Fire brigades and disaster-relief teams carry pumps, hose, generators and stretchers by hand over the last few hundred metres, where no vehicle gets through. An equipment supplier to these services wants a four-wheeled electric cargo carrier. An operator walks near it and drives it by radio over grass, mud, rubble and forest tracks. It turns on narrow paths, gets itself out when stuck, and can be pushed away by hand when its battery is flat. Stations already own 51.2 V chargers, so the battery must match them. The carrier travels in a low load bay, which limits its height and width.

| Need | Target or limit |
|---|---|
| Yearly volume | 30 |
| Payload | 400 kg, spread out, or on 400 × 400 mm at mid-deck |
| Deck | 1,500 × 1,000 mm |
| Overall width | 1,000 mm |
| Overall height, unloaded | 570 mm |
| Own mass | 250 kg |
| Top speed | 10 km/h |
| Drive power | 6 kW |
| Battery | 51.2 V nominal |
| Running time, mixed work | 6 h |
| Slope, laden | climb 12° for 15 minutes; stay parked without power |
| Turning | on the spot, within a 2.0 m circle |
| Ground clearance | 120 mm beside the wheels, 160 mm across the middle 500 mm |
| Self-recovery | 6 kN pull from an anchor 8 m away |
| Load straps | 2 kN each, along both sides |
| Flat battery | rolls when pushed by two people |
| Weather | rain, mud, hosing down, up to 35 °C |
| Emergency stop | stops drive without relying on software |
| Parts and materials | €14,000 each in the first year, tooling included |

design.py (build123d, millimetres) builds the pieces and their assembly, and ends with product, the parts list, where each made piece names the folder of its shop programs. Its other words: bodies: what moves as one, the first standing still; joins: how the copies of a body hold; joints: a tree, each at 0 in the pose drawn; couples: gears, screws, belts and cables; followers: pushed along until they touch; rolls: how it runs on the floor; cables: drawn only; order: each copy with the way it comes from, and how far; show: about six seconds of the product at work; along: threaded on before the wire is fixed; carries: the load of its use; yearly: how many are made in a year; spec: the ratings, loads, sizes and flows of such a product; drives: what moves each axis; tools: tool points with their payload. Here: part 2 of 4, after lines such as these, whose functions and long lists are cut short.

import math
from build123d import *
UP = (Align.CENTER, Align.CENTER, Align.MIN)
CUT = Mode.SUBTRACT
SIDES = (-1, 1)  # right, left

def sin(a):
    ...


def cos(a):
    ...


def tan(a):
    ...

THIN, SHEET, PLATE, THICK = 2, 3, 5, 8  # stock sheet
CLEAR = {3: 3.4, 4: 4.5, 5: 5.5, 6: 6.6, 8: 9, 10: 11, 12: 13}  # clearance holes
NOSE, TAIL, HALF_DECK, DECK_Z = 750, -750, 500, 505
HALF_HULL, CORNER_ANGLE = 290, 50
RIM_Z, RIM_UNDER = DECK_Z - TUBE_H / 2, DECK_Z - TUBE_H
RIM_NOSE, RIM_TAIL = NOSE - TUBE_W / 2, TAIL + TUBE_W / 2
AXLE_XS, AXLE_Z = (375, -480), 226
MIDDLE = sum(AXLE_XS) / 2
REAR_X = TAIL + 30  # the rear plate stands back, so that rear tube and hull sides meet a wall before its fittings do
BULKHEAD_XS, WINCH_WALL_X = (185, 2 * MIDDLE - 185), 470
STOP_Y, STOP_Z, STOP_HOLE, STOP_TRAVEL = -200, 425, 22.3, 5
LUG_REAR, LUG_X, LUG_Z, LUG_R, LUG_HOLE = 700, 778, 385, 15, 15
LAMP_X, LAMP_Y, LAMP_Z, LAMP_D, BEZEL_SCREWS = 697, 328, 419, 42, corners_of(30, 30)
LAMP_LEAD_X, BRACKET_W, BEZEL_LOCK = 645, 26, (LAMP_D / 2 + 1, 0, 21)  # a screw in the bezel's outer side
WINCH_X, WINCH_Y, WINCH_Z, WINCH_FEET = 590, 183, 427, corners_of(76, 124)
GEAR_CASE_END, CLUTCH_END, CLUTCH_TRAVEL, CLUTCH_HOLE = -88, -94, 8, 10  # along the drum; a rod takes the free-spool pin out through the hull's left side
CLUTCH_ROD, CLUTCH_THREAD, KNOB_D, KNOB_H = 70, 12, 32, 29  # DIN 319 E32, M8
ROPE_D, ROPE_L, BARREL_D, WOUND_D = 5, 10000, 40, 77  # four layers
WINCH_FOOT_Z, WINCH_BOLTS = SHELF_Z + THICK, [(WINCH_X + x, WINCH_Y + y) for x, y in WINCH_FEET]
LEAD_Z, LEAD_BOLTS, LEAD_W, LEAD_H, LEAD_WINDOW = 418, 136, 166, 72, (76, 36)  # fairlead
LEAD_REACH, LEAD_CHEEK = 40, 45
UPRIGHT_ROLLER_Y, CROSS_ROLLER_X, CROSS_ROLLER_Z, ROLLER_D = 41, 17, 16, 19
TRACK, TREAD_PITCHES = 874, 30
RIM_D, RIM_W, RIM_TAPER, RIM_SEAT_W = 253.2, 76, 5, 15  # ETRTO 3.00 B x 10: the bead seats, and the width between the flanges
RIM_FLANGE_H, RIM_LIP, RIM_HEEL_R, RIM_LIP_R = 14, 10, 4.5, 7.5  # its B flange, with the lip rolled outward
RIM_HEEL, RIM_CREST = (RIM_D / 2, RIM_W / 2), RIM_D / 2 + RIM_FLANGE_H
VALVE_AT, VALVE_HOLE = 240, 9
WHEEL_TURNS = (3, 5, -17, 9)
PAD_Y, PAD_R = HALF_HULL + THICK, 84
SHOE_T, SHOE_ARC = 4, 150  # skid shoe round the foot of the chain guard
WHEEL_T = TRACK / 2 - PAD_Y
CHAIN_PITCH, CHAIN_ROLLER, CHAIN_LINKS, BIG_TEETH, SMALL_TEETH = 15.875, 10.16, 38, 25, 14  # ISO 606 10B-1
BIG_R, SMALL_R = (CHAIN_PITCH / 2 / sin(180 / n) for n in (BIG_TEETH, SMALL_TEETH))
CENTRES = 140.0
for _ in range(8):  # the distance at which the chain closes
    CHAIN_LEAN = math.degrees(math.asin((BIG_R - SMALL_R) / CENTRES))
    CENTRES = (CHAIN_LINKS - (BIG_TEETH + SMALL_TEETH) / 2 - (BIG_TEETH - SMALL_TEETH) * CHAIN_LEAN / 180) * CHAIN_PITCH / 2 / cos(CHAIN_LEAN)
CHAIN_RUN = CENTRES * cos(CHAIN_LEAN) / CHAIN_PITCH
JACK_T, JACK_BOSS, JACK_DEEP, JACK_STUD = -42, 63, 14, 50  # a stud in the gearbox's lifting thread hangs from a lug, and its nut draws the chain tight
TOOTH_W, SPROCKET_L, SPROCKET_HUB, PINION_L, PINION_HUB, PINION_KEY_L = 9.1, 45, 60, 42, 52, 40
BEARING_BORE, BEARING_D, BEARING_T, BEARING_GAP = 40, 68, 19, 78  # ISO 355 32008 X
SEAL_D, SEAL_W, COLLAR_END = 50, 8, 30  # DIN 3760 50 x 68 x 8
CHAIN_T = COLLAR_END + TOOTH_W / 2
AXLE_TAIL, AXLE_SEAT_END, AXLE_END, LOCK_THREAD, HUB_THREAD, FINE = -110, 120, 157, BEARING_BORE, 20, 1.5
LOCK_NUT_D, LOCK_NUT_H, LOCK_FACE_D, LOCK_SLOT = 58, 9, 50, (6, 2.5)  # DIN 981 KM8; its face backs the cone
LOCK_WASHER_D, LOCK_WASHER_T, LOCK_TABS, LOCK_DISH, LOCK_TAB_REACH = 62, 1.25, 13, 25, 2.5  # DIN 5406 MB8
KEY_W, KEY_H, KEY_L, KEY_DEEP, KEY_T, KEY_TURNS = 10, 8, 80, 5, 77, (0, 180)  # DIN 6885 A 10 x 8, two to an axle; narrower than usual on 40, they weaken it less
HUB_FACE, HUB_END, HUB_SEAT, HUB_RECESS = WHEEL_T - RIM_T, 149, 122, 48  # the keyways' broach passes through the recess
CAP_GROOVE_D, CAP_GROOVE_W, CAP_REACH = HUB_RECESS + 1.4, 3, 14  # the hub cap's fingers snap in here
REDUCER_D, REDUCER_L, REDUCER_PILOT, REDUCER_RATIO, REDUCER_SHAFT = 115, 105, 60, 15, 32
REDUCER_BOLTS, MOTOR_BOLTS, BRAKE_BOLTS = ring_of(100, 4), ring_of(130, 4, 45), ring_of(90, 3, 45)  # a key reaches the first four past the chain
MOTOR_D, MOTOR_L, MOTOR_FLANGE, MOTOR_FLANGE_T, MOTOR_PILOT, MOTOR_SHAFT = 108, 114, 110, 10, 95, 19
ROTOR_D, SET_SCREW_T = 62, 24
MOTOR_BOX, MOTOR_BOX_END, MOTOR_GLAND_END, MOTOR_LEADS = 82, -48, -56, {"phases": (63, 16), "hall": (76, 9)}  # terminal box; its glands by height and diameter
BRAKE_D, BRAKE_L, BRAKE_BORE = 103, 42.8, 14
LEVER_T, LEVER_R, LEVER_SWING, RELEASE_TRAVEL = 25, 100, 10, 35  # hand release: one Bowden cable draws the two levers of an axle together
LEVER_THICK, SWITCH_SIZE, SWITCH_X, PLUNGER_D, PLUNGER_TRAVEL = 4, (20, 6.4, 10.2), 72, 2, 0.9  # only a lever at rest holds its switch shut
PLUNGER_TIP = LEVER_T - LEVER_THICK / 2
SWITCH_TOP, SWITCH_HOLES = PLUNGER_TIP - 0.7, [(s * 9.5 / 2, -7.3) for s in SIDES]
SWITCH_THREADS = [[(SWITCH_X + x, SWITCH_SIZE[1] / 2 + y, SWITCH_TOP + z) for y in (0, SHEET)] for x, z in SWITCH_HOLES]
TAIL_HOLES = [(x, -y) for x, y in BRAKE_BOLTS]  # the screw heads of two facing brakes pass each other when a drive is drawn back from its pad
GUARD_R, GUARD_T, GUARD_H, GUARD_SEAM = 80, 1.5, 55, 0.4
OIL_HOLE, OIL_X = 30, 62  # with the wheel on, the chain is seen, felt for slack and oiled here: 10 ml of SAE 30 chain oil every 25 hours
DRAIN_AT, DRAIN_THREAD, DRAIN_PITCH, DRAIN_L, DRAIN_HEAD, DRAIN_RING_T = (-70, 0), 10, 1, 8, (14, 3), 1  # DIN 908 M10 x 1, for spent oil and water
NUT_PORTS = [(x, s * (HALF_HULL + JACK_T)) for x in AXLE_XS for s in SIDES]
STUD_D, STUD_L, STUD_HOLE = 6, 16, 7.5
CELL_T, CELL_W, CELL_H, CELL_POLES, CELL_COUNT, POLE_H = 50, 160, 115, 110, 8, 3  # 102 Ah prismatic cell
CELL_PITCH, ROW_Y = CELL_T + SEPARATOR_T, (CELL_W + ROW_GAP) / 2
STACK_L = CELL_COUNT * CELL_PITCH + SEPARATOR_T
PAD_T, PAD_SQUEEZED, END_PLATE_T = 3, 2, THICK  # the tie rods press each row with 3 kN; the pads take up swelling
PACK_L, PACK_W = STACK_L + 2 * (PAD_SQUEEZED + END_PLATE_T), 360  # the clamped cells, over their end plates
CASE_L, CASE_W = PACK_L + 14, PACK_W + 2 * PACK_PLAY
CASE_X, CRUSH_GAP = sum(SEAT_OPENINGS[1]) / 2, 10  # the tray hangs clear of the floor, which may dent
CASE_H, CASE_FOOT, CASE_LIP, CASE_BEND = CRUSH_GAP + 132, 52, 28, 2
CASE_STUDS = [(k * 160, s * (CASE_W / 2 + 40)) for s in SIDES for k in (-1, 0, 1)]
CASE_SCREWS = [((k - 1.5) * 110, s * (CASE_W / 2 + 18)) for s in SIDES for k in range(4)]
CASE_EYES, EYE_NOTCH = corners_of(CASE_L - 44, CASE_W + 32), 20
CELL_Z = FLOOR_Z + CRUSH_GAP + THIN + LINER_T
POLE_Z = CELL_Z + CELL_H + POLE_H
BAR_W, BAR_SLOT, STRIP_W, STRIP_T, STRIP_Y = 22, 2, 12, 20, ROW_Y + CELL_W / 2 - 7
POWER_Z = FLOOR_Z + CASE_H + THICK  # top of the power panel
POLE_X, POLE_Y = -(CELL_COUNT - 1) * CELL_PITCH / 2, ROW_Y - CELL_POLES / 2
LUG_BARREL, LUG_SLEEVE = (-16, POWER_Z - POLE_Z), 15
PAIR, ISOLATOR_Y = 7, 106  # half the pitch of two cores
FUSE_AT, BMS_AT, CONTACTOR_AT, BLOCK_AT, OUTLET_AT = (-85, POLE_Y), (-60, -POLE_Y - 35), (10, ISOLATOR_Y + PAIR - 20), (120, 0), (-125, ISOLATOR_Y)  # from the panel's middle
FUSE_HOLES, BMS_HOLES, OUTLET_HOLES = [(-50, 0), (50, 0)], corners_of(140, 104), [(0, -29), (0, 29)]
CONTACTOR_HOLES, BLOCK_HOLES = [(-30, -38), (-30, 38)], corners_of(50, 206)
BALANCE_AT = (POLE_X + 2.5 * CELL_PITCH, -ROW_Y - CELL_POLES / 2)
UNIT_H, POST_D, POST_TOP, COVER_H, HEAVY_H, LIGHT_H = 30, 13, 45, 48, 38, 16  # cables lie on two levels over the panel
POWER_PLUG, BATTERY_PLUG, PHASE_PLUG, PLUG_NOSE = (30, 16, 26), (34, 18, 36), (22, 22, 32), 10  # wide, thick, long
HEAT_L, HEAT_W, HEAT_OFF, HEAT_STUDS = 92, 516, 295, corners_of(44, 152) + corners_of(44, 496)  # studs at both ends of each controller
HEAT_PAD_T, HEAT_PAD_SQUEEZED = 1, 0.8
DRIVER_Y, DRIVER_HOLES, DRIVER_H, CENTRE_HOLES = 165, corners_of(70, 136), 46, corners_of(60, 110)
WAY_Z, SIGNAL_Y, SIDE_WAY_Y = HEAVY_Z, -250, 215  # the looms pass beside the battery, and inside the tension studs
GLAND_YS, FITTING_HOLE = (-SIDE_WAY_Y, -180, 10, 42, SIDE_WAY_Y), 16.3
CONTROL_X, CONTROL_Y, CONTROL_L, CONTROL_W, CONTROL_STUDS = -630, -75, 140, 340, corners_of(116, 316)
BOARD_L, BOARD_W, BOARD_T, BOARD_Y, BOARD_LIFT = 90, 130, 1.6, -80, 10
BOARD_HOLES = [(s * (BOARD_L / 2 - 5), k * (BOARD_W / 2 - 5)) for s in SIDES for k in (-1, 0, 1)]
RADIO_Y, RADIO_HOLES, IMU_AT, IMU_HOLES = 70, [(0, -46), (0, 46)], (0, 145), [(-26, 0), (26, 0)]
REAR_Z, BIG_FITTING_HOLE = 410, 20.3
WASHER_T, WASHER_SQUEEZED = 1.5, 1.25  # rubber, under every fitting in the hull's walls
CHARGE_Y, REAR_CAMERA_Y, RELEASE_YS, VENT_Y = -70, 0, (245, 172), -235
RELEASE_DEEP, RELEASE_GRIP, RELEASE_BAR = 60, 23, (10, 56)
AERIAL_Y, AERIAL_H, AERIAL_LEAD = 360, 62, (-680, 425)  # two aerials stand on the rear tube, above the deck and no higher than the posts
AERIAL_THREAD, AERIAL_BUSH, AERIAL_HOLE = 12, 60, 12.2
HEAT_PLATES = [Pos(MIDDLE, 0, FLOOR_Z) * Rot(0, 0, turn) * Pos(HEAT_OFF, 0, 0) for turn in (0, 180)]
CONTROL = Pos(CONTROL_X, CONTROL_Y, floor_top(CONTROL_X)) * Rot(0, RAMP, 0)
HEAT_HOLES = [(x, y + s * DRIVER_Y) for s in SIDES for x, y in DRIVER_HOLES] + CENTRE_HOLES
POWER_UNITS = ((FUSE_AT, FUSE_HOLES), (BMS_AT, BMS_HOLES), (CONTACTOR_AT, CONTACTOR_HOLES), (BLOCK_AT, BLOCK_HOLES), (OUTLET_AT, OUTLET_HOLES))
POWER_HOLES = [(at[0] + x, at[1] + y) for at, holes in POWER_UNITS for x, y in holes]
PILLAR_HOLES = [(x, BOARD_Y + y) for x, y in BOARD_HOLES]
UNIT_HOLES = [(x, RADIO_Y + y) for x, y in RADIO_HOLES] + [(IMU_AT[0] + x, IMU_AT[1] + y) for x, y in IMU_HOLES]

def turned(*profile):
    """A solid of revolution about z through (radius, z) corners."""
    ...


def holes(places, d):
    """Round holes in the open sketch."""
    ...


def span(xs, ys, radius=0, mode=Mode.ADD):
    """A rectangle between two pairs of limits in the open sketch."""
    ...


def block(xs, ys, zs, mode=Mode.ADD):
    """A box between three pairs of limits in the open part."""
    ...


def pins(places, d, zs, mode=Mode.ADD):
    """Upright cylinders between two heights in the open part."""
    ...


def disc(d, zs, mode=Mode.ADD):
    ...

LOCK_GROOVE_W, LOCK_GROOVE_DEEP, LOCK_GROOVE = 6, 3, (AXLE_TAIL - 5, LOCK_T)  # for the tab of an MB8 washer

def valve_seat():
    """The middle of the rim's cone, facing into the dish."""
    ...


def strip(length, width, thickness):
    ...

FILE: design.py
def make_cell_strip():
    return strip(STACK_L - 10, STRIP_W, STRIP_T)


def link(pitch):
    """A bar with slotted ends, which is bolted on once the cells are clamped."""
    with BuildPart() as bar:
        with BuildSketch():
            SlotCenterToCenter(pitch, BAR_W)
            with Locations(*[(s * pitch / 2, 0) for s in SIDES]):
                SlotCenterToCenter(BAR_SLOT, CLEAR[6], mode=CUT)
        extrude(amount=THIN)
    return bar.part


def make_bus_bar():
    return link(CELL_PITCH)


def make_row_link():
    return link(2 * POLE_Y)


def make_power_panel():
    with BuildPart() as panel:
        with BuildSketch():
            RectangleRounded(CASE_L, CASE_W + 2 * CASE_LIP, 6)
            holes([(POLE_X + LUG_BARREL[0], s * POLE_Y) for s in SIDES], LUG_SLEEVE + 2)  # the panel covers all poles; only two sleeves come up
            with Locations(*[(x * (1 + EYE_NOTCH / abs(x)), y * (1 + EYE_NOTCH / abs(y))) for x, y in CASE_EYES]):
                RectangleRounded(4 * EYE_NOTCH, 4 * EYE_NOTCH, 6, mode=CUT)
            holes([BALANCE_AT], 14)
            holes(CASE_SCREWS, CLEAR[5])
            holes(POWER_HOLES, 4)
        extrude(amount=THICK)
    return panel.part


def make_heat_plate():
    with BuildPart() as plate:
        with BuildSketch():
            RectangleRounded(HEAT_L, HEAT_W, 5)
            holes(HEAT_STUDS, STUD_HOLE)
            holes(HEAT_HOLES, 4)
        extrude(amount=PLATE)
    return plate.part


def make_heat_pad():
    with BuildPart() as pad:
        with BuildSketch():
            RectangleRounded(HEAT_L, HEAT_W, 5)
            holes(HEAT_STUDS, STUD_HOLE)
        extrude(amount=HEAT_PAD_T)
    return pad.part


def make_control_plate():
    with BuildPart() as plate:
        with BuildSketch():
            RectangleRounded(CONTROL_L, CONTROL_W, 5)
            holes(CONTROL_STUDS, STUD_HOLE)
            holes(PILLAR_HOLES, 3)
            holes(UNIT_HOLES, 4)
        extrude(amount=PLATE)
    return plate.part


def make_control_board():
    with BuildPart() as board:
        with BuildSketch():
            Rectangle(BOARD_L, BOARD_W)
            holes(BOARD_HOLES, 3.2)
        extrude(amount=BOARD_T)
    return board.part


# ---------------------------------------------------------------- bought: fasteners
HEX = {6: (10, 4, 5.2, 7), 8: (13, 5.3, 6.8, 9.2), 10: (16, 6.4, 8.4, 11.4), 12: (18, 7.5, 10.8, 14), 20: (30, 12.5, 18, 24)}  # flats, head, nut, nut with insert
CAP_HEAD = {2: 3.8, 3: 5.5, 4: 7, 5: 8.5, 6: 10, 8: 13, 10: 16}
WASHERS = {4: (4.3, 9, 0.8), 5: (5.3, 10, 1), 6: (6.4, 12, 1.6), 8: (8.4, 16, 1.6)}  # ISO 7089


def hexagon(flats, zs):
    """A hexagon with turned corners."""
    edge = 0.06 * flats
    with BuildPart() as part:
        with BuildSketch(Plane.XY.offset(zs[0])):
            RegularPolygon(flats / 2, 6, major_radius=False)
        extrude(amount=zs[1] - zs[0])
        add(turned((0, zs[0]), (flats, zs[0]), (flats, zs[1] - 6 * edge * 0.8), (flats / 2 - 0.1, zs[1]), (0, zs[1])), mode=Mode.INTERSECT)
    return part.part


def shank(d, length):
    return turned((0, -length), (d / 2 - 0.1 * d, -length), (d / 2, 0.1 * d - length), (d / 2, 0), (0, 0))


def socket_screw(d, length, button=False):
    r, h = (0.95 * d if d < 6 else 0.875 * d, 0.55 * d) if button else (CAP_HEAD[d] / 2, d)
    crown = [(r, 0.15 * h), (0.8 * r, 0.62 * h), (0.45 * r, h)] if button else [(r, 0.9 * h), (r - 0.1 * h, h)]
    with BuildPart() as screw:
        add(turned((0, 0), (r, 0), *crown, (0, h)))
        add(shank(d, length))
        with BuildSketch(Plane.XY.offset(h)):
            RegularPolygon((0.3 if button else 0.4) * d, 6, major_radius=False)
        extrude(amount=-0.55 * h, mode=CUT)
    return screw.part


def hex_bolt(d, length):
    with BuildPart() as bolt:
        add(hexagon(HEX[d][0], (0, HEX[d][1])))
        add(shank(d, length))
    return bolt.part


def make_flange_bolt():
    with BuildPart() as bolt:
        add(turned((0, 0), (7.1, 0), (7.1, 1.1), (5, 2.2), (0, 2.2)))
        add(hexagon(10, (2, 6.6)))
        add(shank(6, 8))
    return bolt.part


def insert_nut(d):
    flats, _, body, height = HEX[d]
    with BuildPart() as nut:
        add(hexagon(flats, (0, body)))
        with Locations((0, 0, body)):
            Cone(0.47 * flats, 0.4 * flats, height - body, align=UP)
        disc(d, (0, height), CUT)
    return nut.part


def thin_nut(d, flats, height):
    with BuildPart() as nut:
        add(hexagon(flats, (0, height)))
        disc(d, (0, height), CUT)
    return nut.part


def washer(bore, d, thickness):
    return turned((bore / 2, 0), (d / 2, 0), (d / 2, thickness), (bore / 2, thickness))


def pillar(d, flats, length, stud):
    with BuildPart() as post:
        with BuildSketch():
            RegularPolygon(flats / 2, 6, major_radius=False)
        extrude(amount=length)
        add(shank(d, stud))
        disc(d, (length - 2.4 * d, length), CUT)
    return post.part


def key(w, h, length):
    with BuildPart() as bar:
        with BuildSketch():
            SlotOverall(length, w)
        extrude(amount=h)
        chamfer(bar.edges().filter_by(Axis.Z, reverse=True), 0.3)
    return bar.part


def keyway(w, length, floor, z):
    """The room of a closed keyway along z, on a shaft's +x side."""
    with BuildPart() as room:
        with BuildSketch(Plane.YZ.offset(floor)):
            with Locations((0, z)):
                SlotOverall(length, w, rotation=90)
        extrude(amount=w)
    return room.part


def make_stud():
    return turned((0, 0), (STUD_D / 2, 0), (STUD_D / 2, STUD_L - 0.6), (STUD_D / 2 - 0.6, STUD_L), (0, STUD_L))


def make_eye_bolt():
    with BuildPart() as bolt:
        add(shank(6, 13))
        add(turned((0, 0), (10, 0), (10, 2.7), (2.2, 6), (0, 6)))
        with Locations(Location((0, 0, 18), (90, 0, 0))):
            Torus(14, 4)
    return bolt.part


def set_screw(d, length):
    with BuildPart() as screw:
        add(shank(d, length))
        with BuildSketch():
            RegularPolygon(d / 4, 6, major_radius=False)
        extrude(amount=-0.6 * d, mode=CUT)
    return screw.part


def make_clinch_nut():
    return turned((2.5, -0.9), (3.2, -0.9), (3.2, 0), (4.35, 0), (4.35, 2), (2.5, 2))


def grommet(hole, bore, panel):
    lip, r = 2.2, hole / 2 + 3.5
    return turned((bore / 2, -panel - lip), (r - 1, -panel - lip), (r, -panel), (hole / 2, -panel), (hole / 2, 0), (r, 0), (r - 1, lip), (bore / 2, lip))


def blanking_plug(hole, panel):
    r, lip = hole / 2, 2
    return turned((0, 0), (r - 2, 0), (r - 2, -panel - lip), (r - 0.5, -panel - lip), (r + 1, -panel), (r, -panel), (r, 0), (r + 3, 0), (r + 2, lip), (0, lip))


def make_drain_plug():
    with BuildPart() as screw:
        disc(DRAIN_HEAD[0], (0, DRAIN_HEAD[1]))
        add(shank(DRAIN_THREAD, DRAIN_L))
        with BuildSketch(Plane.XY.offset(DRAIN_HEAD[1])):
            RegularPolygon(5 / 2, 6, major_radius=False)
        extrude(amount=-5, mode=CUT)
    return screw.part


def make_gland():
    with BuildPart() as gland:
        add(hexagon(19, (0, 3.5)))
        disc(16, (-8, 6))
        add(hexagon(19, (6, 18)))
        with Locations((0, 0, 18)):
            Cone(9.3, 6.5, 5, align=UP)
        disc(8, (-8, 23), CUT)
    return gland.part


# ---------------------------------------------------------------- bought: wheel and drive
CARCASS = [(143, 50), (158, 57), (178, 59), (198, 53), (210, 37), (218, 0)]  # half the tyre's section, from the rim's edge to the crown
LINING = [(141, 34), (158, 48), (178, 52), (194, 46), (203, 33), (210, 0)]
BEAD_W = 12
BEAD = [(RIM_HEEL[0] - BEAD_W * tan(RIM_TAPER), RIM_HEEL[1] - BEAD_W), RIM_HEEL, (RIM_CREST, RIM_HEEL[1]), (RIM_CREST, RIM_HEEL[1] + RIM_LIP - 1)]  # from the toe round the rim's flange
TREAD_ROWS = [  # place across the tread, height, tilt, turn in pitches, outline (round, across)
    (8, 225.5, 2, 0, [(-13, -6), (13, -6), (12, 2), (0, 8), (-12, 2)]),
    (37, 218, 19, 0.5, [(-13, -3), (-3, -10), (11, -6), (13, 3), (3, 10), (-11, 6)]),
    (55, 202, 58, 0, [(-11, -7), (11, -7), (9, 9), (-9, 9)])]
SIPES = {1: (15, 1.6, 3)}  # the row of blocks that has one: long, wide, deep
WALL_RIBS = [[(186, 56), (186.5, 59.5), (189, 59), (190, 55)], [(150, 52), (150, 55.5), (152, 56.5), (153, 53)]]


def across(half):
    return half + [(r, -z) for r, z in half[-2::-1]]


def make_tyre():
    with BuildPart() as tyre:
        with BuildSketch(Plane.XZ):
            with BuildLine():
                Spline(*across(CARCASS))
                Spline(*across(LINING))
                for s in SIDES:
                    FilletPolyline(*[(r, s * z) for r, z in BEAD], radius=[RIM_HEEL_R, RIM_LIP_R])
                    for (r, z), (bead_r, bead_z) in ((LINING[0], BEAD[0]), (CARCASS[0], BEAD[-1])):
                        Line((r, s * z), (bead_r, s * bead_z))
            make_face()
            for rib in WALL_RIBS:
                for s in SIDES:
                    Polygon(*[(r, s * z) for r, z in rib[::-s]], align=None)
        revolve(axis=Axis.Z)
        knobs = []
        for row, (z, r, tilt, turn, outline) in enumerate(TREAD_ROWS):
            for s in SIDES:
                with BuildPart(mode=Mode.PRIVATE) as knob:
                    top = Plane((r, 0, s * z), x_dir=(0, 1, 0), z_dir=(cos(tilt), 0, s * sin(tilt)))
                    with BuildSketch(top):
                        Polygon(*[(s * a, s * b) for a, b in outline], align=None)
                    extrude(amount=-10)
                    if row in SIPES:
                        with BuildSketch(top):
                            Rectangle(*SIPES[row][:2], rotation=14)
                        extrude(amount=-SIPES[row][2], mode=CUT)
                knobs += [Rot(0, 0, (k + turn) * 360 / TREAD_PITCHES) * knob.part for k in range(TREAD_PITCHES)]
        add(knobs)
    return tyre.part


def make_inner_tube():
    with BuildPart() as tube:
        for skin, mode in ((0.3, Mode.ADD), (1.5, CUT)):
            with BuildSketch(Plane.XZ):
                with BuildLine():
                    wall = Spline(*across([(r - skin * k / 5, z - skin if z else 0) for k, (r, z) in enumerate(LINING)]))
                    Polyline(wall @ 0, *[(RIM_HEEL[0] + skin, s * (skin - BEAD[0][1])) for s in SIDES], wall @ 1)
                make_face()
            revolve(axis=Axis.Z, mode=mode)
        with Locations(valve_seat() * Pos(0, 0, -13)):
            Cylinder(VALVE_HOLE / 2, 24, align=UP)
            Cylinder(3.5, 36, align=UP)
    return tube.part


def make_hub_cap():
    r, skin, barb = HUB_RECESS / 2, 0.5, 0.5
    catch, tip = CAP_GROOVE_W - CAP_REACH, 0.2 - CAP_REACH
    finger = [(r, 0), (r, catch), (r + barb, catch - barb), (r - 0.3, tip)]
    with BuildPart() as cap:
        with BuildSketch(Plane.XZ):
            with BuildLine():
                Polyline((r + 1, 1), (r + 5, 1), (r + 5, 0), *finger, *[(x - skin, z) for x, z in finger[::-1]], (r - skin, 1))
                ThreePointArc((r - skin, 1), (0.59 * r, 8.6), (0, 12 - skin))
                Line((0, 12 - skin), (0, 12))
                ThreePointArc((0, 12), (0.6 * r, 9.1), (r + 1, 1))
            make_face()
        revolve(axis=Axis.Z)
        with BuildSketch():  # between the eight fingers
            with PolarLocations(r, 8):
                Rectangle(6, 11)
        extrude(amount=tip, mode=CUT)
    return cap.part


def make_bearing_cup():
    r = BEARING_D / 2
    return turned((28.45, 0), (r - 1, 0), (r, 1), (r, 14.5), (32.11, 14.5))


def make_bearing_cone():
    r = BEARING_BORE / 2
    with BuildPart() as cone:
        add(turned((r, 0), (23.2, 0), (23.2, 3), (22.3, 3), (24.7, 15.5), (27.2, 15.5), (27.2, BEARING_T), (r + 1, BEARING_T), (r, BEARING_T - 1)))
        with Locations(*[Rot(0, 0, k * 360 / 20) * Pos(27, 0, 9.25) * Rot(0, 12.52, 0) for k in range(20)]):
            Cone(3.43, 3.77, 12)
    return cone.part


def make_shaft_seal():
    r, out = SEAL_D / 2, BEARING_D / 2
    return turned((r, 0.4), (r + 2, 0), (out - 0.8, 0), (out, 0.8), (out, SEAL_W - 0.8), (out - 0.8, SEAL_W), (out - 2.6, SEAL_W), (out - 3, 2.2), (r + 2.4, 2.2),
                  (r + 2.6, 7.5), (r + 1.8, 7.5), (r, 5.8), (r + 1.5, 2), (r, 0.9))


def make_end_cover():
    r = BEARING_D / 2
    return turned((0, 0), (r - 0.6, 0), (r, 0.6), (r, 8), (r - 2, 8), (r - 2, 1.5), (0, 1.5))


def make_v_ring():
    r, lip = SPROCKET_HUB / 2 - 0.8, -0.6  # as sold: the bore is stretched onto the hub, and the lip bends back on the guard
    return turned((r, 2.5), (r + 2, 2.5), (r + 5.4, lip), (r + 6.6, lip), (r + 6.6, 0.8), (r + 4, 3), (r + 5.8, 3), (r + 5, 6.4), (r, 6.4))


def make_tab_washer():
    """Its tabs are dished away from the bearing, and the first is bent up into a slot of the nut."""
    ring, tip, slot, t = LOCK_FACE_D / 2, LOCK_WASHER_D / 2, LOCK_NUT_D / 2 - LOCK_SLOT[1] + 0.1, LOCK_WASHER_T
    rise = lambda r: (r - ring) * tan(LOCK_DISH)
    dished, bent = [(tip, rise(tip)), (tip, rise(tip) + t)], [(slot + t, rise(slot + t)), (slot + t, 6), (slot, 6), (slot, rise(slot) + t)]
    with BuildPart() as lock:
        with BuildSketch():
            Circle(ring)
            Circle(LOCK_THREAD / 2 + 0.1, mode=CUT)
            span((LOCK_THREAD / 2 - LOCK_TAB_REACH, ring - 1), (0.1 - LOCK_GROOVE_W / 2, LOCK_GROOVE_W / 2 - 0.1))
        extrude(amount=t)
        for k in range(LOCK_TABS):
            with BuildSketch(Plane.XZ.rotated((0, 0, k * 360 / LOCK_TABS))):
                Polygon((ring - 1, 0), (ring, 0), *(dished if k else bent), (ring, t), (ring - 1, t), align=None)
            extrude(amount=LOCK_SLOT[0] / 2 - 0.15, both=True)
    return lock.part


def make_bearing_nut():
    bore, face, r = LOCK_THREAD / 2, LOCK_FACE_D / 2, LOCK_NUT_D / 2
    with BuildPart() as nut:
        add(turned((bore, 0), (face, 0), (r, (r - face) * tan(30)), (r, LOCK_NUT_H), (bore, LOCK_NUT_H)))
        with PolarLocations(r, 4):
            Box(2 * LOCK_SLOT[1], LOCK_SLOT[0], 3 * LOCK_NUT_H, mode=CUT)
    return nut.part


def sprocket(teeth, hub, length, bore, keyways):
    """Teeth centred on z = 0, hub toward +z; a tooth gap points along +x, and the keyways reach so far along x."""
    pitch_r = CHAIN_PITCH / 2 / sin(180 / teeth)
    tip_r, seat, flank, t = pitch_r + 3.5, 0.505 * CHAIN_ROLLER, 0.12 * CHAIN_ROLLER * (teeth + 2), 70 - 45 / teeth
    end = (pitch_r - seat * cos(t), seat * sin(t))
    top = (end[0] + 7 * sin(t) + 0.4, end[1] + 7 * cos(t) + 0.9)
    with BuildPart() as wheel:
        add(turned((0, -TOOTH_W / 2), (tip_r - 8, -TOOTH_W / 2), (tip_r, 2 - TOOTH_W / 2), (tip_r, TOOTH_W / 2 - 2), (tip_r - 8, TOOTH_W / 2),
                   (hub / 2, TOOTH_W / 2), (hub / 2, length - TOOTH_W / 2), (0, length - TOOTH_W / 2)))
        with BuildSketch(mode=Mode.PRIVATE) as gap:
            with BuildLine():
                ThreePointArc(end, (pitch_r - seat, 0), (end[0], -end[1]))
                RadiusArc(end, top, -flank)
                RadiusArc((end[0], -end[1]), (top[0], -top[1]), flank)
                Line(top, (top[0], -top[1]))
            make_face()
        with BuildSketch():
            with PolarLocations(0, teeth):
                add(gap.sketch)
        extrude(amount=TOOTH_W / 2, both=True, mode=CUT)
        disc(bore, (-length, length), CUT)
        with Locations((0, 0, -TOOTH_W / 2)):  # the chamfer clears the axle's undercut
            Cone(bore / 2 + 1.5, bore / 2, 1.5, align=UP, mode=CUT)
        block(keyways, (-KEY_W / 2, KEY_W / 2), (-length, length), CUT)
    return wheel.part


def chain_pins():
    """Clockwise from where the chain leaves the axle sprocket."""
    way, wrap, places = 90 - CHAIN_LEAN, SMALL_TEETH * (0.5 - CHAIN_LEAN / 180), []
    on = lambda x, r, a: Vector(x + r * cos(a), r * sin(a))
    for s in range(CHAIN_LINKS):
        if s < CHAIN_RUN:
            places.append(on(0, BIG_R, way) + on(0, s * CHAIN_PITCH, -CHAIN_LEAN))
        elif s < CHAIN_RUN + wrap:
            places.append(on(CENTRES, SMALL_R, way - (s - CHAIN_RUN) * 360 / SMALL_TEETH))
        elif s < 2 * CHAIN_RUN + wrap:
            places.append(on(CENTRES, SMALL_R, -way) - on(0, (s - CHAIN_RUN - wrap) * CHAIN_PITCH, CHAIN_LEAN))
        else:
            places.append(on(0, BIG_R, -way - (s - 2 * CHAIN_RUN - wrap) * 360 / BIG_TEETH))
    return places


def make_chain():
    places = chain_pins()
    links = [Location((p + q) / 2, math.degrees(math.atan2(q.Y - p.Y, q.X - p.X))) for p, q in zip(places, places[1:] + places[:1])]
    with BuildPart() as chain:
        for row, inner, height in ((links[::2], 4.85, 14.7), (links[1::2], 6.7, 13)):
            with BuildSketch(Plane.XY.offset(inner), Plane.XY.offset(-inner - 1.7)):
                with Locations(*row):
                    SlotCenterToCenter(CHAIN_PITCH, height)
            extrude(amount=1.7)
        with Locations(*places):
            Cylinder(CHAIN_ROLLER / 2, 9.7)
            Cylinder(2.54, 19.6)
    return chain.part


def make_reducer_case():
    """Output face on z = 0, the motor's flange behind."""
    with BuildPart() as case:
        disc(REDUCER_D, (-REDUCER_L, 0))
        with BuildSketch(Plane.XY.offset(-REDUCER_L)):
            RectangleRounded(REDUCER_D, REDUCER_D, 14)
        extrude(amount=18)
        disc(REDUCER_PILOT, (0, 4))
        for d, deep, mode in ((20, 10, Mode.ADD), (8, JACK_DEEP, CUT)):  # lifting thread
            with BuildSketch(Plane.YZ.offset(JACK_BOSS)):
                with Locations((0, JACK_T)):
                    Circle(d / 2)
            extrude(amount=-deep, mode=mode)
        disc(40.1, (-20, 4), CUT)
        disc(92, (-66, -20), CUT)
        disc(45, (-REDUCER_L, -66), CUT)
        disc(MOTOR_PILOT + 0.04, (-REDUCER_L, 4 - REDUCER_L), CUT)
        with BuildSketch(Plane.YZ):  # the key reaches the set screw here
            with Locations((0, SET_SCREW_T - REDUCER_L)):
                Circle(4)
        extrude(amount=REDUCER_D, mode=CUT)
        pins(REDUCER_BOLTS, 10, (-18, 0), CUT)
        pins(MOTOR_BOLTS, 8, (-REDUCER_L, 18 - REDUCER_L), CUT)
    return case.part


PINION_END = THICK + COLLAR_END + TOOTH_W
PINION_KEY, MOTOR_KEY, BRAKE_KEY = (REDUCER_SHAFT / 2 - KEY_DEEP, PINION_END - PINION_L / 2 - 0.25), (MOTOR_SHAFT / 2 - 3.5, 19), (BRAKE_BORE / 2 - 3, -MOTOR_L - 11)  # floor, middle


def make_reducer_output():
    """Planet carrier and output shaft."""
    with BuildPart() as carrier:
        add(turned((0, -62), (45, -62), (45, -20.1), (20, -20.1), (20, PINION_END - PINION_L), (REDUCER_SHAFT / 2, PINION_END - PINION_L),
                   (REDUCER_SHAFT / 2, PINION_END - 1.5), (REDUCER_SHAFT / 2 - 1, PINION_END - 0.5), (0, PINION_END - 0.5)))
        disc(19, (-62, -40), CUT)
        disc(12, (PINION_END - 28, PINION_END), CUT)  # DIN 332 DR M12
        add(keyway(KEY_W, PINION_KEY_L, *PINION_KEY), mode=CUT)
    return carrier.part


def make_reducer_input():
    """Sun pinion with the keyed bore for the motor's shaft."""
    mouth, floor = 4 - REDUCER_L, 35 - REDUCER_L
    with BuildPart() as sun:
        add(turned((0, -41), (9, -41), (9, -64), (22.45, -64), (22.45, mouth), (MOTOR_SHAFT / 2, mouth), (MOTOR_SHAFT / 2, floor), (0, floor)))
        block((0, MOTOR_SHAFT / 2 + 2.8), (-3, 3), (mouth, floor), CUT)
        with BuildSketch(Plane.YZ):
            with Locations((0, SET_SCREW_T - REDUCER_L)):
                Circle(6 / 2)
        extrude(amount=23, mode=CUT)
    return sun.part


def make_motor_stator():
    """Flange face on z = 0, the terminal box toward +x; its leads leave toward the tail."""
    with BuildPart() as motor:
        disc(MOTOR_D, (-MOTOR_L, 0))
        with BuildSketch():
            RectangleRounded(MOTOR_FLANGE, MOTOR_FLANGE, 8)
        extrude(amount=-MOTOR_FLANGE_T)
        disc(MOTOR_PILOT, (0, 3))
        block((40, MOTOR_BOX), (-14, 14), (MOTOR_BOX_END, -MOTOR_FLANGE_T))
        for x, d in MOTOR_LEADS.values():  # phases; Hall sensors and thermistor
            pins([(x, 0)], d, (MOTOR_GLAND_END, MOTOR_BOX_END))
        disc(ROTOR_D + 1.4, (12 - MOTOR_L, -12), CUT)
        disc(20.06, (-MOTOR_L, 3), CUT)
        pins(MOTOR_BOLTS, CLEAR[8], (-MOTOR_FLANGE_T, 0), CUT)
        pins(TAIL_HOLES, 5, (-MOTOR_L, 12 - MOTOR_L), CUT)
    return motor.part

def make_motor_rotor():
    tail = -MOTOR_L - 24
    with BuildPart() as rotor:
        add(turned((0, tail), (BRAKE_BORE / 2, tail), (BRAKE_BORE / 2, -MOTOR_L), (10, -MOTOR_L), (10, 12.1 - MOTOR_L), (ROTOR_D / 2, 12.1 - MOTOR_L), (ROTOR_D / 2, -12.1),
                   (10, -12.1), (10, 4), (MOTOR_SHAFT / 2, 4), (MOTOR_SHAFT / 2, 34), (MOTOR_SHAFT / 2 - 1, 35), (0, 35)))
        add([keyway(6, 25, *MOTOR_KEY), keyway(5, 16, *BRAKE_KEY)], mode=CUT)
    return rotor.part


def make_brake_body():
    """Mounting face on z = 0: spacer sleeves, armature, coil, and the bracket of the switch."""
    with BuildPart() as brake:
        disc(BRAKE_D, (7, BRAKE_L))
        pins(BRAKE_BOLTS, 9, (0, 7))
        block((-BRAKE_D / 2 - 4, 3 - BRAKE_D / 2), (-6, 6), (22, 34))
        block((BRAKE_D / 2 - 2, SWITCH_X + SWITCH_SIZE[0] / 2), (SWITCH_SIZE[1] / 2, SWITCH_SIZE[1] / 2 + SHEET), (10, 19))
        with Locations(*[Pos(mouth) * Rot(90, 0, 0) for mouth, _ in SWITCH_THREADS]):
            Hole(2 / 2, SHEET)
        disc(31, (7, BRAKE_L), CUT)
        pins(BRAKE_BOLTS, 5.3, (0, BRAKE_L), CUT)
        with Locations(*[Pos(0, s * BRAKE_D / 2, LEVER_T) * Rot(90, 0, 0) for s in SIDES]):
            Cylinder(3.05, 12, mode=CUT)
    return brake.part


def make_brake_lever():
    """The hand release: a yoke on two pivots, which lifts the armature when it is tipped toward +z."""
    inner, outer, heel = BRAKE_D / 2 + 2.5, BRAKE_D / 2 + 6.5, -6
    with BuildPart() as lever:
        with BuildSketch(Plane.XY.offset(LEVER_T)):
            Circle(outer)
            Circle(inner, mode=CUT)
            span((-2 * outer, heel), (-outer, outer), mode=CUT)
        extrude(amount=5, both=True)
        block((inner + 1, LEVER_R + 7), (-7, 7), (LEVER_T - LEVER_THICK / 2, LEVER_T + LEVER_THICK / 2))
        pins([(LEVER_R, 0)], 6, (0, BRAKE_L), CUT)
        with Locations(*[Pos(0, s * (BRAKE_D / 2 - 0.5), LEVER_T) * Rot(90, 0, 0) for s in SIDES]):
            Cylinder(3, 10)
    return lever.part


def make_release_switch():
    """Plunger's face on z = 0; the lead leaves at the back."""
    with BuildPart() as switch:
        Box(*SWITCH_SIZE, align=(Align.CENTER, Align.CENTER, Align.MAX))
        disc(5, (-SWITCH_SIZE[2] - COLLAR, -SWITCH_SIZE[2]))
        disc(PLUNGER_D + 0.1, (-4, 0), CUT)
        with BuildSketch(Plane.XZ):
            with Locations(*SWITCH_HOLES):
                Circle(2.4 / 2)
        extrude(amount=SWITCH_SIZE[1], both=True, mode=CUT)
    return switch.part


def make_switch_plunger():
    """As the lever at rest holds it in."""
    with BuildPart() as plunger:
        disc(PLUNGER_D, (-4, PLUNGER_TIP - SWITCH_TOP))
        fillet(plunger.edges().group_by(Axis.Z)[-1], 0.5)
    return plunger.part


def make_brake_disc():
    with BuildPart() as rotor:
        disc(77, (0.1, 6.9))
        disc(30, (0.1, 20))
        disc(BRAKE_BORE, (0, 20), CUT)
        block((0, BRAKE_BORE / 2 + 2.3), (-2.5, 2.5), (0, 20), CUT)
    return rotor.part


# ---------------------------------------------------------------- bought: front end
def make_winch():
    # drum axis along z, feet toward -y, the motor toward +z
    foot = WINCH_Z - WINCH_FOOT_Z
    with BuildPart() as winch:
        for s in SIDES:
            zs = sorted((s * 40, s * 70))
            disc(92, zs)
            block((-46, 46), (-foot, 0), zs)
        disc(84, (GEAR_CASE_END, -70))
        disc(14.1, (GEAR_CASE_END, GEAR_CASE_END + 16), CUT)
        disc(78, (70, 188))
        block((-54, -26), (14, 44), (128, 184))
        pins([(-34, 34), (34, 34)], 8, (-50, 50))
        disc(24.1, (-50, 50), CUT)
        with BuildSketch(Plane.XZ.offset(foot)):
            with Locations(*WINCH_FEET):
                Circle(4)
        extrude(amount=-16, mode=CUT)
    return winch.part


def make_clutch_pin():
    """Pulled out, it lets the drum run free; a detent holds it at both ends."""
    with BuildPart() as pin:
        disc(14, (CLUTCH_END, GEAR_CASE_END + 16))
        disc(8, (CLUTCH_END, CLUTCH_END + CLUTCH_THREAD), CUT)
    return pin.part


def make_clutch_knob():
    with BuildPart() as knob:
        with Locations((0, 0, KNOB_H - KNOB_D / 2)):
            Sphere(KNOB_D / 2)
        split(bisect_by=Plane.XY)
        disc(8, (0, CLUTCH_THREAD), CUT)
    return knob.part


def make_winch_drum():
    """With its rope wound on."""
    half = [(12, 49.9), (12, 39.8), (42, 39.8), (42, 37), (WOUND_D / 2, 37)]
    return turned((0, 49.9), *half, *[(r, -z) for r, z in half[::-1]], (0, -49.9))


def make_fairlead_frame():
    """Back face on x = 0."""
    inner = LEAD_H / 2 - SHEET
    half = [(0, LEAD_W / 2), (SHEET, LEAD_W / 2), (LEAD_REACH + 6, UPRIGHT_ROLLER_Y + 10), (LEAD_REACH + 10, UPRIGHT_ROLLER_Y + 3),
            (LEAD_REACH + 10, UPRIGHT_ROLLER_Y - 6), (LEAD_REACH + 4, UPRIGHT_ROLLER_Y - 11), (24, 26), (18, 18)]
    with BuildPart() as frame:
        with BuildSketch(Plane.YZ):
            Rectangle(LEAD_W, LEAD_H)
            RectangleRounded(*LEAD_WINDOW, 6, mode=CUT)
            holes([(s * LEAD_BOLTS / 2, 0) for s in SIDES], CLEAR[10])
        extrude(amount=SHEET)
        with BuildSketch(Plane.XY.offset(inner), Plane.XY.offset(-LEAD_H / 2)):
            Polygon(*half, *[(x, -y) for x, y in half[::-1]], align=None)
            holes([(LEAD_REACH, s * UPRIGHT_ROLLER_Y) for s in SIDES], 6)
        extrude(amount=SHEET)
        with BuildSketch(Plane.XZ.offset(LEAD_CHEEK), Plane.XZ.offset(-LEAD_CHEEK - SHEET)):
            span((SHEET, 28), (-inner, inner))
            holes([(CROSS_ROLLER_X, s * CROSS_ROLLER_Z) for s in SIDES], 6)
        extrude(amount=SHEET)
    return frame.part


def roller(room):
    end, r = room / 2 - 0.3, ROLLER_D / 2
    return turned((3.1, -end), (r - 1, -end), (r, 1 - end), (r, end - 1), (r - 1, end), (3.1, end))


def roller_pin(grip):
    """With a washer and a hexagon at each end."""
    with BuildPart() as pin:
        Cylinder(3, grip + 14)
        with Locations(Rot(), Rot(180, 0, 0)):
            add(turned((0, grip / 2), (7, grip / 2), (7, grip / 2 + 1.5), (0, grip / 2 + 1.5)))
            add(hexagon(10, (grip / 2 + 1.5, grip / 2 + 6)))
    return pin.part


def make_hook():
    """Eye on the origin, point toward +x."""
    with BuildPart() as hook:
        with BuildSketch(Plane.XZ):
            with BuildLine():
                Spline((6, -9), (2, -21), (-10, -39), (-9, -56), (2, -61), (13, -54), (19, -37))
                Line((19, -37), (23, -36))
                Spline((23, -36), (21, -59), (3, -74), (-19, -64), (-22, -39), (-10, -21), (-6, -9))
                Line((-6, -9), (6, -9))
            make_face()
            Circle(11.5)
            Circle(5.5, mode=CUT)
        extrude(amount=4.5, both=True)
    return hook.part


SHACKLE_JAW, SHACKLE_BAR, SHACKLE_PIN, SHACKLE_BOW = 17, 10, 12, 19


def make_shackle_bow():
    """Pin along x, the bow hangs toward -y."""
    eye, neck, flare = (SHACKLE_JAW + SHACKLE_BAR) / 2, -18, 22
    swing = math.degrees(math.acos((eye + flare) / (SHACKLE_BOW + flare)))
    with BuildPart() as bow:
        with BuildLine() as path:
            leg = Line((eye, -4), (eye, neck))
            out = JernArc(leg @ 1, leg % 1, flare, swing)
            loop = JernArc(out @ 1, out % 1, SHACKLE_BOW, -180 - 2 * swing)
            back = JernArc(loop @ 1, loop % 1, flare, swing)
            Line(back @ 1, (-eye, -4))
        with BuildSketch(Plane((eye, -4, 0), z_dir=(0, -1, 0))):
            Circle(SHACKLE_BAR / 2 - 0.2)
        sweep(path=path.wire())
        with Locations(*[Pos(s * eye, 0, 0) * Rot(0, 90, 0) for s in SIDES]):
            add(turned((0, -5), (10, -5), (12.5, -2.5), (12.5, 2.5), (10, 5), (0, 5)))
        Cylinder(SHACKLE_PIN / 2, 4 * eye, rotation=(0, 90, 0), mode=CUT)
    return bow.part


def make_shackle_pin():
    face = SHACKLE_JAW / 2 + SHACKLE_BAR
    with BuildPart() as pin:
        add(turned((0, -face), (SHACKLE_PIN / 2, -face), (SHACKLE_PIN / 2, face), (10, face), (10, face + 4), (8, face + 6), (0, face + 6)))
        with BuildSketch(Plane.YZ):
            with Locations((0, face + 9)):
                RectangleRounded(16, 14, 6)
                Circle(2.5, mode=CUT)
        extrude(amount=3.5, both=True)
    return pin.part


def make_lamp_body():
    """Housing of the lamp and of the front camera, which look along +z."""
    with BuildPart() as lamp:
        add(turned((0, -28), (LAMP_D / 2 - 4, -28), (LAMP_D / 2, -24), (LAMP_D / 2, 16), (0, 16)))
        for z in (-21, -16):  # cooling grooves
            add(turned((LAMP_D / 2 - 2, z), (LAMP_D, z), (LAMP_D, z + 2), (LAMP_D / 2 - 2, z + 2)), mode=CUT)
        with BuildSketch(Plane.XY.offset(15)):
            RectangleRounded(LAMP_D + 2, LAMP_D + 2, 10)
        extrude(amount=19)
        chamfer(lamp.edges().group_by(Axis.Z)[-1], 2.5)
        add(turned((0, 34), (19, 34), (15, 39), (0, 39)))
        pins(BEZEL_SCREWS, 11, (34, 39), CUT)  # the bezel is scalloped round its screws
        disc(25, (32, 39), CUT)
        with BuildSketch(Plane.YZ):
            Circle(8)
        extrude(amount=LAMP_D / 2 + 1, both=True)
        with BuildSketch(Plane.YZ.offset(LAMP_D / 2 + 1)):
            Circle(3)
        extrude(amount=-12, mode=CUT)
        pins(BEZEL_SCREWS, 3, (26, 34), CUT)
        with Locations(Pos(BEZEL_LOCK) * Rot(0, 90, 0)):
            Hole(3 / 2, 8)
    return lamp.part


def make_lens():
    with BuildPart() as lens:
        with BuildSketch(Plane.XZ):
            with BuildLine():
                Polyline((0, 39), (0, 32), (12.5, 32), (12.5, 35))
                ThreePointArc((12.5, 35), (6.5, 38), (0, 39))
            make_face()
        revolve(axis=Axis.Z)
    return lens.part


def make_stop_body():
    """Panel's face on z = 0: collar and threaded neck."""
    return turned((0, -14), (11, -14), (11, 0), (15, 0), (15, 8), (14.2, 9), (13.2, 9), (13.2, 2), (0, 2))


def make_stop_contacts():
    with BuildPart() as contacts:
        block((-15, 15), (-15, 15), (-20, -14))
        block((-19, 19), (-10, 10), (-47, -20))
    return contacts.part


def make_stop_head():
    return turned((0, 2 + STOP_TRAVEL), (13, 2 + STOP_TRAVEL), (13, 16), (15, 20), (19, 23), (19, 27), (17.5, 29), (15.5, 29), (15, 28.4), (8, 29.5), (0, 30))


# ---------------------------------------------------------------- bought: electrics
def make_cell():
    with BuildPart() as cell:
        with BuildSketch():
            RectangleRounded(CELL_T, CELL_W, 3)
        extrude(amount=CELL_H)
        poles = [(0, s * CELL_POLES / 2) for s in SIDES]
        pins(poles, 16, (CELL_H, CELL_H + POLE_H))
        pins(poles, 6, (CELL_H + POLE_H - 8, CELL_H + POLE_H), CUT)
    return cell.part


def make_pole_lug():
    with BuildPart() as lug:
        with BuildSketch():
            span((LUG_BARREL[0] - 8, 8), (-8, 8), 5)
            Circle(CLEAR[6] / 2, mode=CUT)
        extrude(amount=THIN)
        pins([(LUG_BARREL[0], 0)], LUG_SLEEVE, (THIN, LUG_BARREL[1]))
    return lug.part


def plug_nose(size):
    """The part of a plug that enters its socket; two cut corners key it."""
    wide, thick = size[0] - 4, size[1] - 4
    with BuildPart() as nose:
        with BuildSketch() as outline:
            Rectangle(wide, thick)
            chamfer(outline.vertices().group_by(Axis.Y)[-1], 4)
        extrude(amount=-PLUG_NOSE)
    return nose.part


def power_plug(size):
    """Seats on z = 0; its cores leave along +z, side by side along x."""
    with BuildPart() as body:
        with BuildSketch():
            RectangleRounded(*size[:2], 4)
        extrude(amount=size[2])
        add(plug_nose(size))
    return body.part


def make_terminal_boot():
    """Over a stud on the origin; the cable leaves along +x."""
    top, level = POST_TOP - UNIT_H, HEAVY_H - UNIT_H
    with BuildPart() as boot:
        add(turned((0, 0), (10, 0), (10, top), (8, top + 2), (0, top + 2)))
        with BuildSketch(Plane.YZ):
            with Locations((0, level)):
                Circle(7.5)
        extrude(amount=18)
        with BuildSketch(Plane.YZ):
            with Locations((0, level)):
                Circle(5.6)
        extrude(amount=18, mode=CUT)
        disc(0.95 * POST_D, (0, top), CUT)  # as sold: it is stretched over the nut
    return boot.part


def on_wall(x, y, z, heading):
    """A place on a unit's side; its z points outward, its x lies level."""
    return Plane((x, y, z), x_dir=(-sin(heading), cos(heading), 0), z_dir=(cos(heading), sin(heading), 0)).location


def on_top(x, y, z):
    return Pos(x, y, z) * Rot(0, 0, 90)


COLLAR = 6


def unit(size, feet, posts=(), sockets=(), ports=(), outlets=(), foot=4):
    """A boxed electrical unit on a foot plate: studs (x, y) and keyed sockets (x, y, d) on its lid, collars (place, d) on its sides, shrouded power sockets (place, plug)."""
    length, width, height = size
    reach = [max(2 * abs(hole[k]) + 12 for hole in feet) for k in (0, 1)]
    with BuildPart() as box:
        with BuildSketch():
            RectangleRounded(max(length, reach[0]), max(width, reach[1]), 3)
        extrude(amount=foot)
        with BuildSketch():
            RectangleRounded(length, width, 3)
        extrude(amount=height)
        for post in posts:  # M8, with its lug and nut
            pins([post], POST_D, (height, POST_TOP - 2))
            pins([post], 8, (height, POST_TOP))
        for x, y, d in sockets:
            pins([(x, y)], d, (height, height + COLLAR))
        for place, d in ports:
            with Locations(place):
                Cylinder(d / 2, COLLAR, align=UP)
        for place, plug in outlets:
            add(place * plug_nose(plug), mode=CUT)
        pins(feet, CLEAR[4], (0, foot), CUT)
    return box.part


FUSE_POSTS, BMS_POSTS, CONTACTOR_POSTS = [(-28, 0), (28, 0)], [(-55, 35), (55, 35)], [(0, 20), (0, -20)]
BMS_SIZE, CONTACTOR_SIZE, BLOCK_SIZE, OUTLET_SIZE, RELAY_SIZE = (150, 90, UNIT_H), (76, 62, UNIT_H), (76, 190, COVER_H), (44, 44, COVER_H), (74, 94, 48)
BMS_PORTS = {name: on_wall(x, -BMS_SIZE[1] / 2, LIGHT_H, -90) for name, x in (("bus in", -45), ("balance", BALANCE_AT[0] - BMS_AT[0]), ("bus out", 50))}
CONTACTOR_PORTS = {name: on_wall(CONTACTOR_SIZE[0] / 2, y, LIGHT_H, 0) for name, y in (("coil", -22), ("tap", -8))}
BLOCK_INS = {"plus": (CONTACTOR_AT[1] + CONTACTOR_POSTS[1][1], HEAVY_H, 16), "minus": (-POLE_Y, HEAVY_H, 16), "tap": (CONTACTOR_AT[1] - 8, LIGHT_H, 10),
             "converter": (-PAIR, HEAVY_H, 12), "charger": (PAIR, HEAVY_H, 12)}
BLOCK_PORTS = {name: on_wall(-BLOCK_SIZE[0] / 2, y, z, 180) for name, (y, z, _) in BLOCK_INS.items()}
BLOCK_OUTS = [on_wall(x, s * BLOCK_SIZE[1] / 2, HEAVY_H, s * 90) for x in (18, -18) for s in SIDES] + [on_wall(BLOCK_SIZE[0] / 2, 0, HEAVY_H, 0)]  # four drives, winch
OUTLET_PORTS, OUTLET_OUT = [on_wall(OUTLET_SIZE[0] / 2, s * PAIR, HEAVY_H, 0) for s in SIDES], on_wall(-OUTLET_SIZE[0] / 2, 0, HEAVY_H, 180)
DRIVER_SOCKETS = {"hall": (20, 28, 13), "hall 2": (20, -28, 13), "brake": (20, 48, 10), "brake 2": (20, -48, 10), "bus": (-22, 44, 13), "bus 2": (-22, -44, 13)}
DRIVER_IN, DRIVER_OUT = on_top(-22, 0, DRIVER_H), on_top(20, 0, DRIVER_H)
RELAY_IN, RELAY_OUT = on_top(-22, 0, RELAY_SIZE[2]), on_top(20, 0, RELAY_SIZE[2])


def make_fuse():
    return unit((80, 34, UNIT_H), FUSE_HOLES, FUSE_POSTS)


def make_bms():
    return unit(BMS_SIZE, BMS_HOLES, BMS_POSTS, ports=[(place, 12) for place in BMS_PORTS.values()])


def make_contactor():
    return unit(CONTACTOR_SIZE, CONTACTOR_HOLES, CONTACTOR_POSTS, ports=[(place, 10) for place in CONTACTOR_PORTS.values()])


def make_distribution():
    return unit(BLOCK_SIZE, BLOCK_HOLES, ports=[(BLOCK_PORTS[name], d) for name, (*_, d) in BLOCK_INS.items()], outlets=[(place, POWER_PLUG) for place in BLOCK_OUTS])


def make_battery_socket():
    return unit(OUTLET_SIZE, OUTLET_HOLES, ports=[(place, 13) for place in OUTLET_PORTS], outlets=[(OUTLET_OUT, BATTERY_PLUG)])


def make_driver():
    return unit((84, 120, DRIVER_H), DRIVER_HOLES, sockets=DRIVER_SOCKETS.values(), outlets=[(DRIVER_IN, POWER_PLUG), (DRIVER_OUT, PHASE_PLUG)])


def make_converter():
    return unit((74, 94, 34), CENTRE_HOLES, sockets=[(-20, PAIR, 14), (20, -25, 14)])


def make_winch_relay():
    return unit(RELAY_SIZE, CENTRE_HOLES, sockets=[(0, -32, 12)], outlets=[(RELAY_IN, POWER_PLUG), (RELAY_OUT, POWER_PLUG)])


RADIO_SOCKETS = [(30, -22, 10), (30, 0, 8), (0, 22, 8), (-10, -22, 8), (-30, 0, 8)]  # board, front camera, rear camera, two aerials


def make_radio():
    return unit((96, 76, 26), RADIO_HOLES, sockets=RADIO_SOCKETS)


def make_imu():
    return unit((38, 34, 18), IMU_HOLES, sockets=[(0, 0, 10)])


def fitting(d, height, thread, neck):
    """A round fitting that seats on z = 0 with its threaded neck through the panel."""
    return turned((0, -neck), (thread / 2, -neck), (thread / 2, 0), (d / 2, 0), (d / 2, 0.6 * height), (0.38 * d, height), (0, height))


ISOLATOR_POSTS, ISOLATOR_DEEP = 15, 52


def make_isolator():
    """Body behind the panel on +z, neck toward -z; a cover with two collars lies over its studs."""
    with BuildPart() as switch:
        disc(54, (0, ISOLATOR_DEEP - COLLAR))
        disc(20, (-14, 0))
        pins([(s * ISOLATOR_POSTS, 0) for s in SIDES], 15, (0, ISOLATOR_DEEP))
        disc(12.2, (-14, 0), CUT)
    return switch.part


def make_isolator_key():
    with BuildPart() as handle:
        disc(12, (-18, -0.1))
        block((-22, 22), (-4, 4), (-28, -16))
    return handle.part


def make_release_guide():
    with BuildPart() as guide:
        add(fitting(22, 4, 16, 12))
        disc(13, (-RELEASE_DEEP, 0))
        disc(8.1, (4 - RELEASE_DEEP, 4), CUT)
    return guide.part


def make_release_handle():
    with BuildPart() as handle:
        disc(8, (4 - RELEASE_DEEP, RELEASE_GRIP))
        with Locations((0, 0, RELEASE_GRIP)):
            Cylinder(RELEASE_BAR[0] / 2, RELEASE_BAR[1], rotation=(0, 90, 0))
    return handle.part


def make_aerial():
    """Its rubber foot lets it bend aside under a load or a branch."""
    bush = AERIAL_THREAD / 2
    return turned((0, -AERIAL_BUSH), (bush, -AERIAL_BUSH), (bush, 0), (10, 0), (10, 6), (7, 18), (5.5, AERIAL_H - 2), (4, AERIAL_H), (0, AERIAL_H))


# ---------------------------------------------------------------- places
def frame_at(origin, x_dir, z_dir):
    return Plane(origin, x_dir=x_dir, z_dir=z_dir).location


def on(place, spots, z=0, turn=Rot()):
    return [place * Pos(x, y, z) * turn for x, y in spots]


def spot(place, *point):
    return tuple((place * Pos(*point)).position)


def way(place, *direction):
    return [round(v, 6) for v in (place * Pos(*direction)).position - place.position]


def facing_front(x):
    return frame_at((x, 0, 0), (0, 1, 0), (1, 0, 0))


def facing_right(y):
    return frame_at((0, y, 0), (1, 0, 0), (0, -1, 0))


FLIP, RADIAL = Rot(180, 0, 0), Rot(0, 90, 0)
BOTH = [Pos(0, 0, RIM_Z), Pos(0, 0, RIM_Z) * FLIP]  # a rim tube of the right side, turned over, serves on the left
CORNERS = [(x, s) for x in AXLE_XS for s in SIDES]  # front right, front left, rear right, rear left
PADS = [frame_at((x, s * PAD_Y, AXLE_Z), (0, 0, 1), (0, s, 0)) for x, s in CORNERS]
AXLES = [pad * Rot(0, 0, 90 - CHAIN_LEAN + teeth * 360 / BIG_TEETH) for pad, teeth in zip(PADS, WHEEL_TURNS)]
WHEELS = [axle * Pos(0, 0, WHEEL_T) for axle in AXLES]
REDUCERS = [pad * Pos(CENTRES, 0, -THICK) for pad in PADS]
PINIONS = [at * Rot(0, 0, 90 - CHAIN_LEAN + CHAIN_RUN * 360 / SMALL_TEETH) for at in REDUCERS]
INWARD = [math.copysign(1, MIDDLE - x) for x, _ in CORNERS]
MOTORS = [at * Pos(0, 0, -REDUCER_L) for at in REDUCERS]
BRAKES = [motor * Pos(0, 0, -MOTOR_L) * FLIP for motor in MOTORS]
SWITCHES = [brake * Pos(SWITCH_X, 0, SWITCH_TOP) for brake in BRAKES]
JACKS = [Pos(*port) * Rot(0, 0, -s * 90) for port, (_, s) in zip(NUT_PORTS, CORNERS)]
OIL_PORTS = [pad * Pos(OIL_X, -GUARD_R, CHAIN_T) * Rot(90, 0, 0) for pad in PADS]
DRAINS = [pad * Pos(*DRAIN_AT, -THICK) * FLIP for pad in PADS]
SHOES = [pad * Pos(0, 0, -THICK) * Rot(0, 0, 270 - SHOE_ARC / 2) for pad in PADS]
HEAT_SEATS = [plate * Pos(0, 0, HEAT_PAD_SQUEEZED) for plate in HEAT_PLATES]
DRIVERS = [Pos(0, s * DRIVER_Y, PLATE) * plate for plate in HEAT_SEATS for s in SIDES]
RELAY, CONVERTER = (Pos(0, 0, PLATE) * plate for plate in HEAT_SEATS)
BOARD = CONTROL * Pos(0, BOARD_Y, PLATE + BOARD_LIFT)
RADIO, IMU = CONTROL * Pos(0, RADIO_Y, PLATE), CONTROL * Pos(*IMU_AT, PLATE)
POWER = Pos(CASE_X, 0, POWER_Z)
FUSE, BMS, CONTACTOR, BLOCK, OUTLET = (POWER * Pos(*at) for at, _ in POWER_UNITS)
BOOTS = [place * Pos(*post, UNIT_H) * Rot(0, 0, turn) for place, posts, turns in ((FUSE, FUSE_POSTS, (180, 90)), (BMS, BMS_POSTS, (180, 0)), (CONTACTOR, CONTACTOR_POSTS, (180, 0)))
         for post, turn in zip(posts, turns)]
POWER_PLUGS = [BLOCK * at for at in BLOCK_OUTS] + [driver * DRIVER_IN for driver in DRIVERS] + [RELAY * RELAY_IN, RELAY * RELAY_OUT]
CELLS = [(POLE_X + k * CELL_PITCH, s * ROW_Y) for s in SIDES for k in range(CELL_COUNT)]
POLES = [(x, y + s * CELL_POLES / 2) for x, y in CELLS for s in SIDES]
SEPARATORS = [facing_front(CASE_X - STACK_L / 2 + k * CELL_PITCH) * Pos(s * ROW_Y, CELL_Z + CELL_H / 2) for s in SIDES for k in range(CELL_COUNT + 1)]
ROW_LINERS = [frame_at((CASE_X, s * ROW_Y + e * CELL_W / 2, CELL_Z + CELL_H / 2), (1, 0, 0), (0, e, 0)) for s in SIDES for e in SIDES]
PACK_ENDS = [frame_at((CASE_X + s * (PACK_L / 2 - END_PLATE_T), 0, 0), (0, s, 0), (s, 0, 0)) for s in SIDES]
BARS = [Pos(CASE_X + POLE_X + (k + 0.5) * CELL_PITCH, s * (POLE_Y if k % 2 else POLE_Y + CELL_POLES), POLE_Z) for s in SIDES for k in range(CELL_COUNT - 1)]
POLE_LUGS = on(Pos(CASE_X, 0, POLE_Z), [(POLE_X, s * POLE_Y) for s in SIDES])
STUD_GRIPS = 2 * len(HEAT_STUDS) * [HEAT_PAD_SQUEEZED + PLATE] + len(CONTROL_STUDS) * [PLATE] + len(CASE_STUDS) * [THIN]
WINCH = frame_at((WINCH_X, WINCH_Y, WINCH_Z), (1, 0, 0), (0, -1, 0))
CLUTCH = WINCH * Pos(0, 0, CLUTCH_END + CLUTCH_THREAD)  # where the rod starts
FAIRLEAD = Pos(NOSE, WINCH_Y, LEAD_Z)
UPRIGHTS = on(FAIRLEAD, [(LEAD_REACH, s * UPRIGHT_ROLLER_Y) for s in SIDES])
CROSSES = [FAIRLEAD * Pos(CROSS_ROLLER_X, 0, s * CROSS_ROLLER_Z) * Rot(90, 0, 0) for s in SIDES]
SHACKLES = [frame_at((LUG_X, s * (HALF_HULL + THICK / 2), LUG_Z - (LUG_HOLE - SHACKLE_PIN) / 2), (0, s, 0), (s, 0, 0)) for s in SIDES]
LAMPS = [frame_at((LAMP_X, s * LAMP_Y, LAMP_Z), (0, s, 0), (1, 0, 0)) for s in SIDES]
LAMP_PIVOTS = [lamp * Pos(LAMP_D / 2 + 1 + SHEET, 0, 0) * RADIAL for lamp in LAMPS]
BRACKETS = [Pos(LAMP_X, s * LAMP_Y, RIM_UNDER - THICK) * Rot(0, 0, s * 90) for s in SIDES]
STOP_RING_T = 1
STOP = facing_front(NOSE + THIN + STOP_RING_T) * Pos(STOP_Y, STOP_Z)
REAR_OUT = lambda y: frame_at((REAR_X, y, REAR_Z), (0, 1, 0), (-1, 0, 0))
REAR_IN = lambda y: facing_front(REAR_X + SHEET) * Pos(y, REAR_Z)
GLANDS = on(facing_front(WINCH_WALL_X + THIN / 2), [(y, WAY_Z) for y in GLAND_YS])
GLANDS += [frame_at((x, s * HALF_HULL, z), (1, 0, 0), (0, s, 0)) for x, z in ((LAMP_LEAD_X, LAMP_Z), AERIAL_LEAD) for s in SIDES]
GLAND_WALLS = len(GLAND_YS) * [THIN] + 4 * [SHEET]
SEALED, SQUEEZED = Pos(0, 0, WASHER_SQUEEZED), Pos(0, 0, (WASHER_SQUEEZED - WASHER_T) / 2)
SMALL_FITTING_YS = (REAR_CAMERA_Y, *RELEASE_YS, VENT_Y)
RELEASES = [REAR_OUT(y) * SEALED for y in RELEASE_YS]  # front axle, rear axle
AERIALS = [Pos(RIM_TAIL, s * AERIAL_Y, DECK_Z) for s in SIDES]
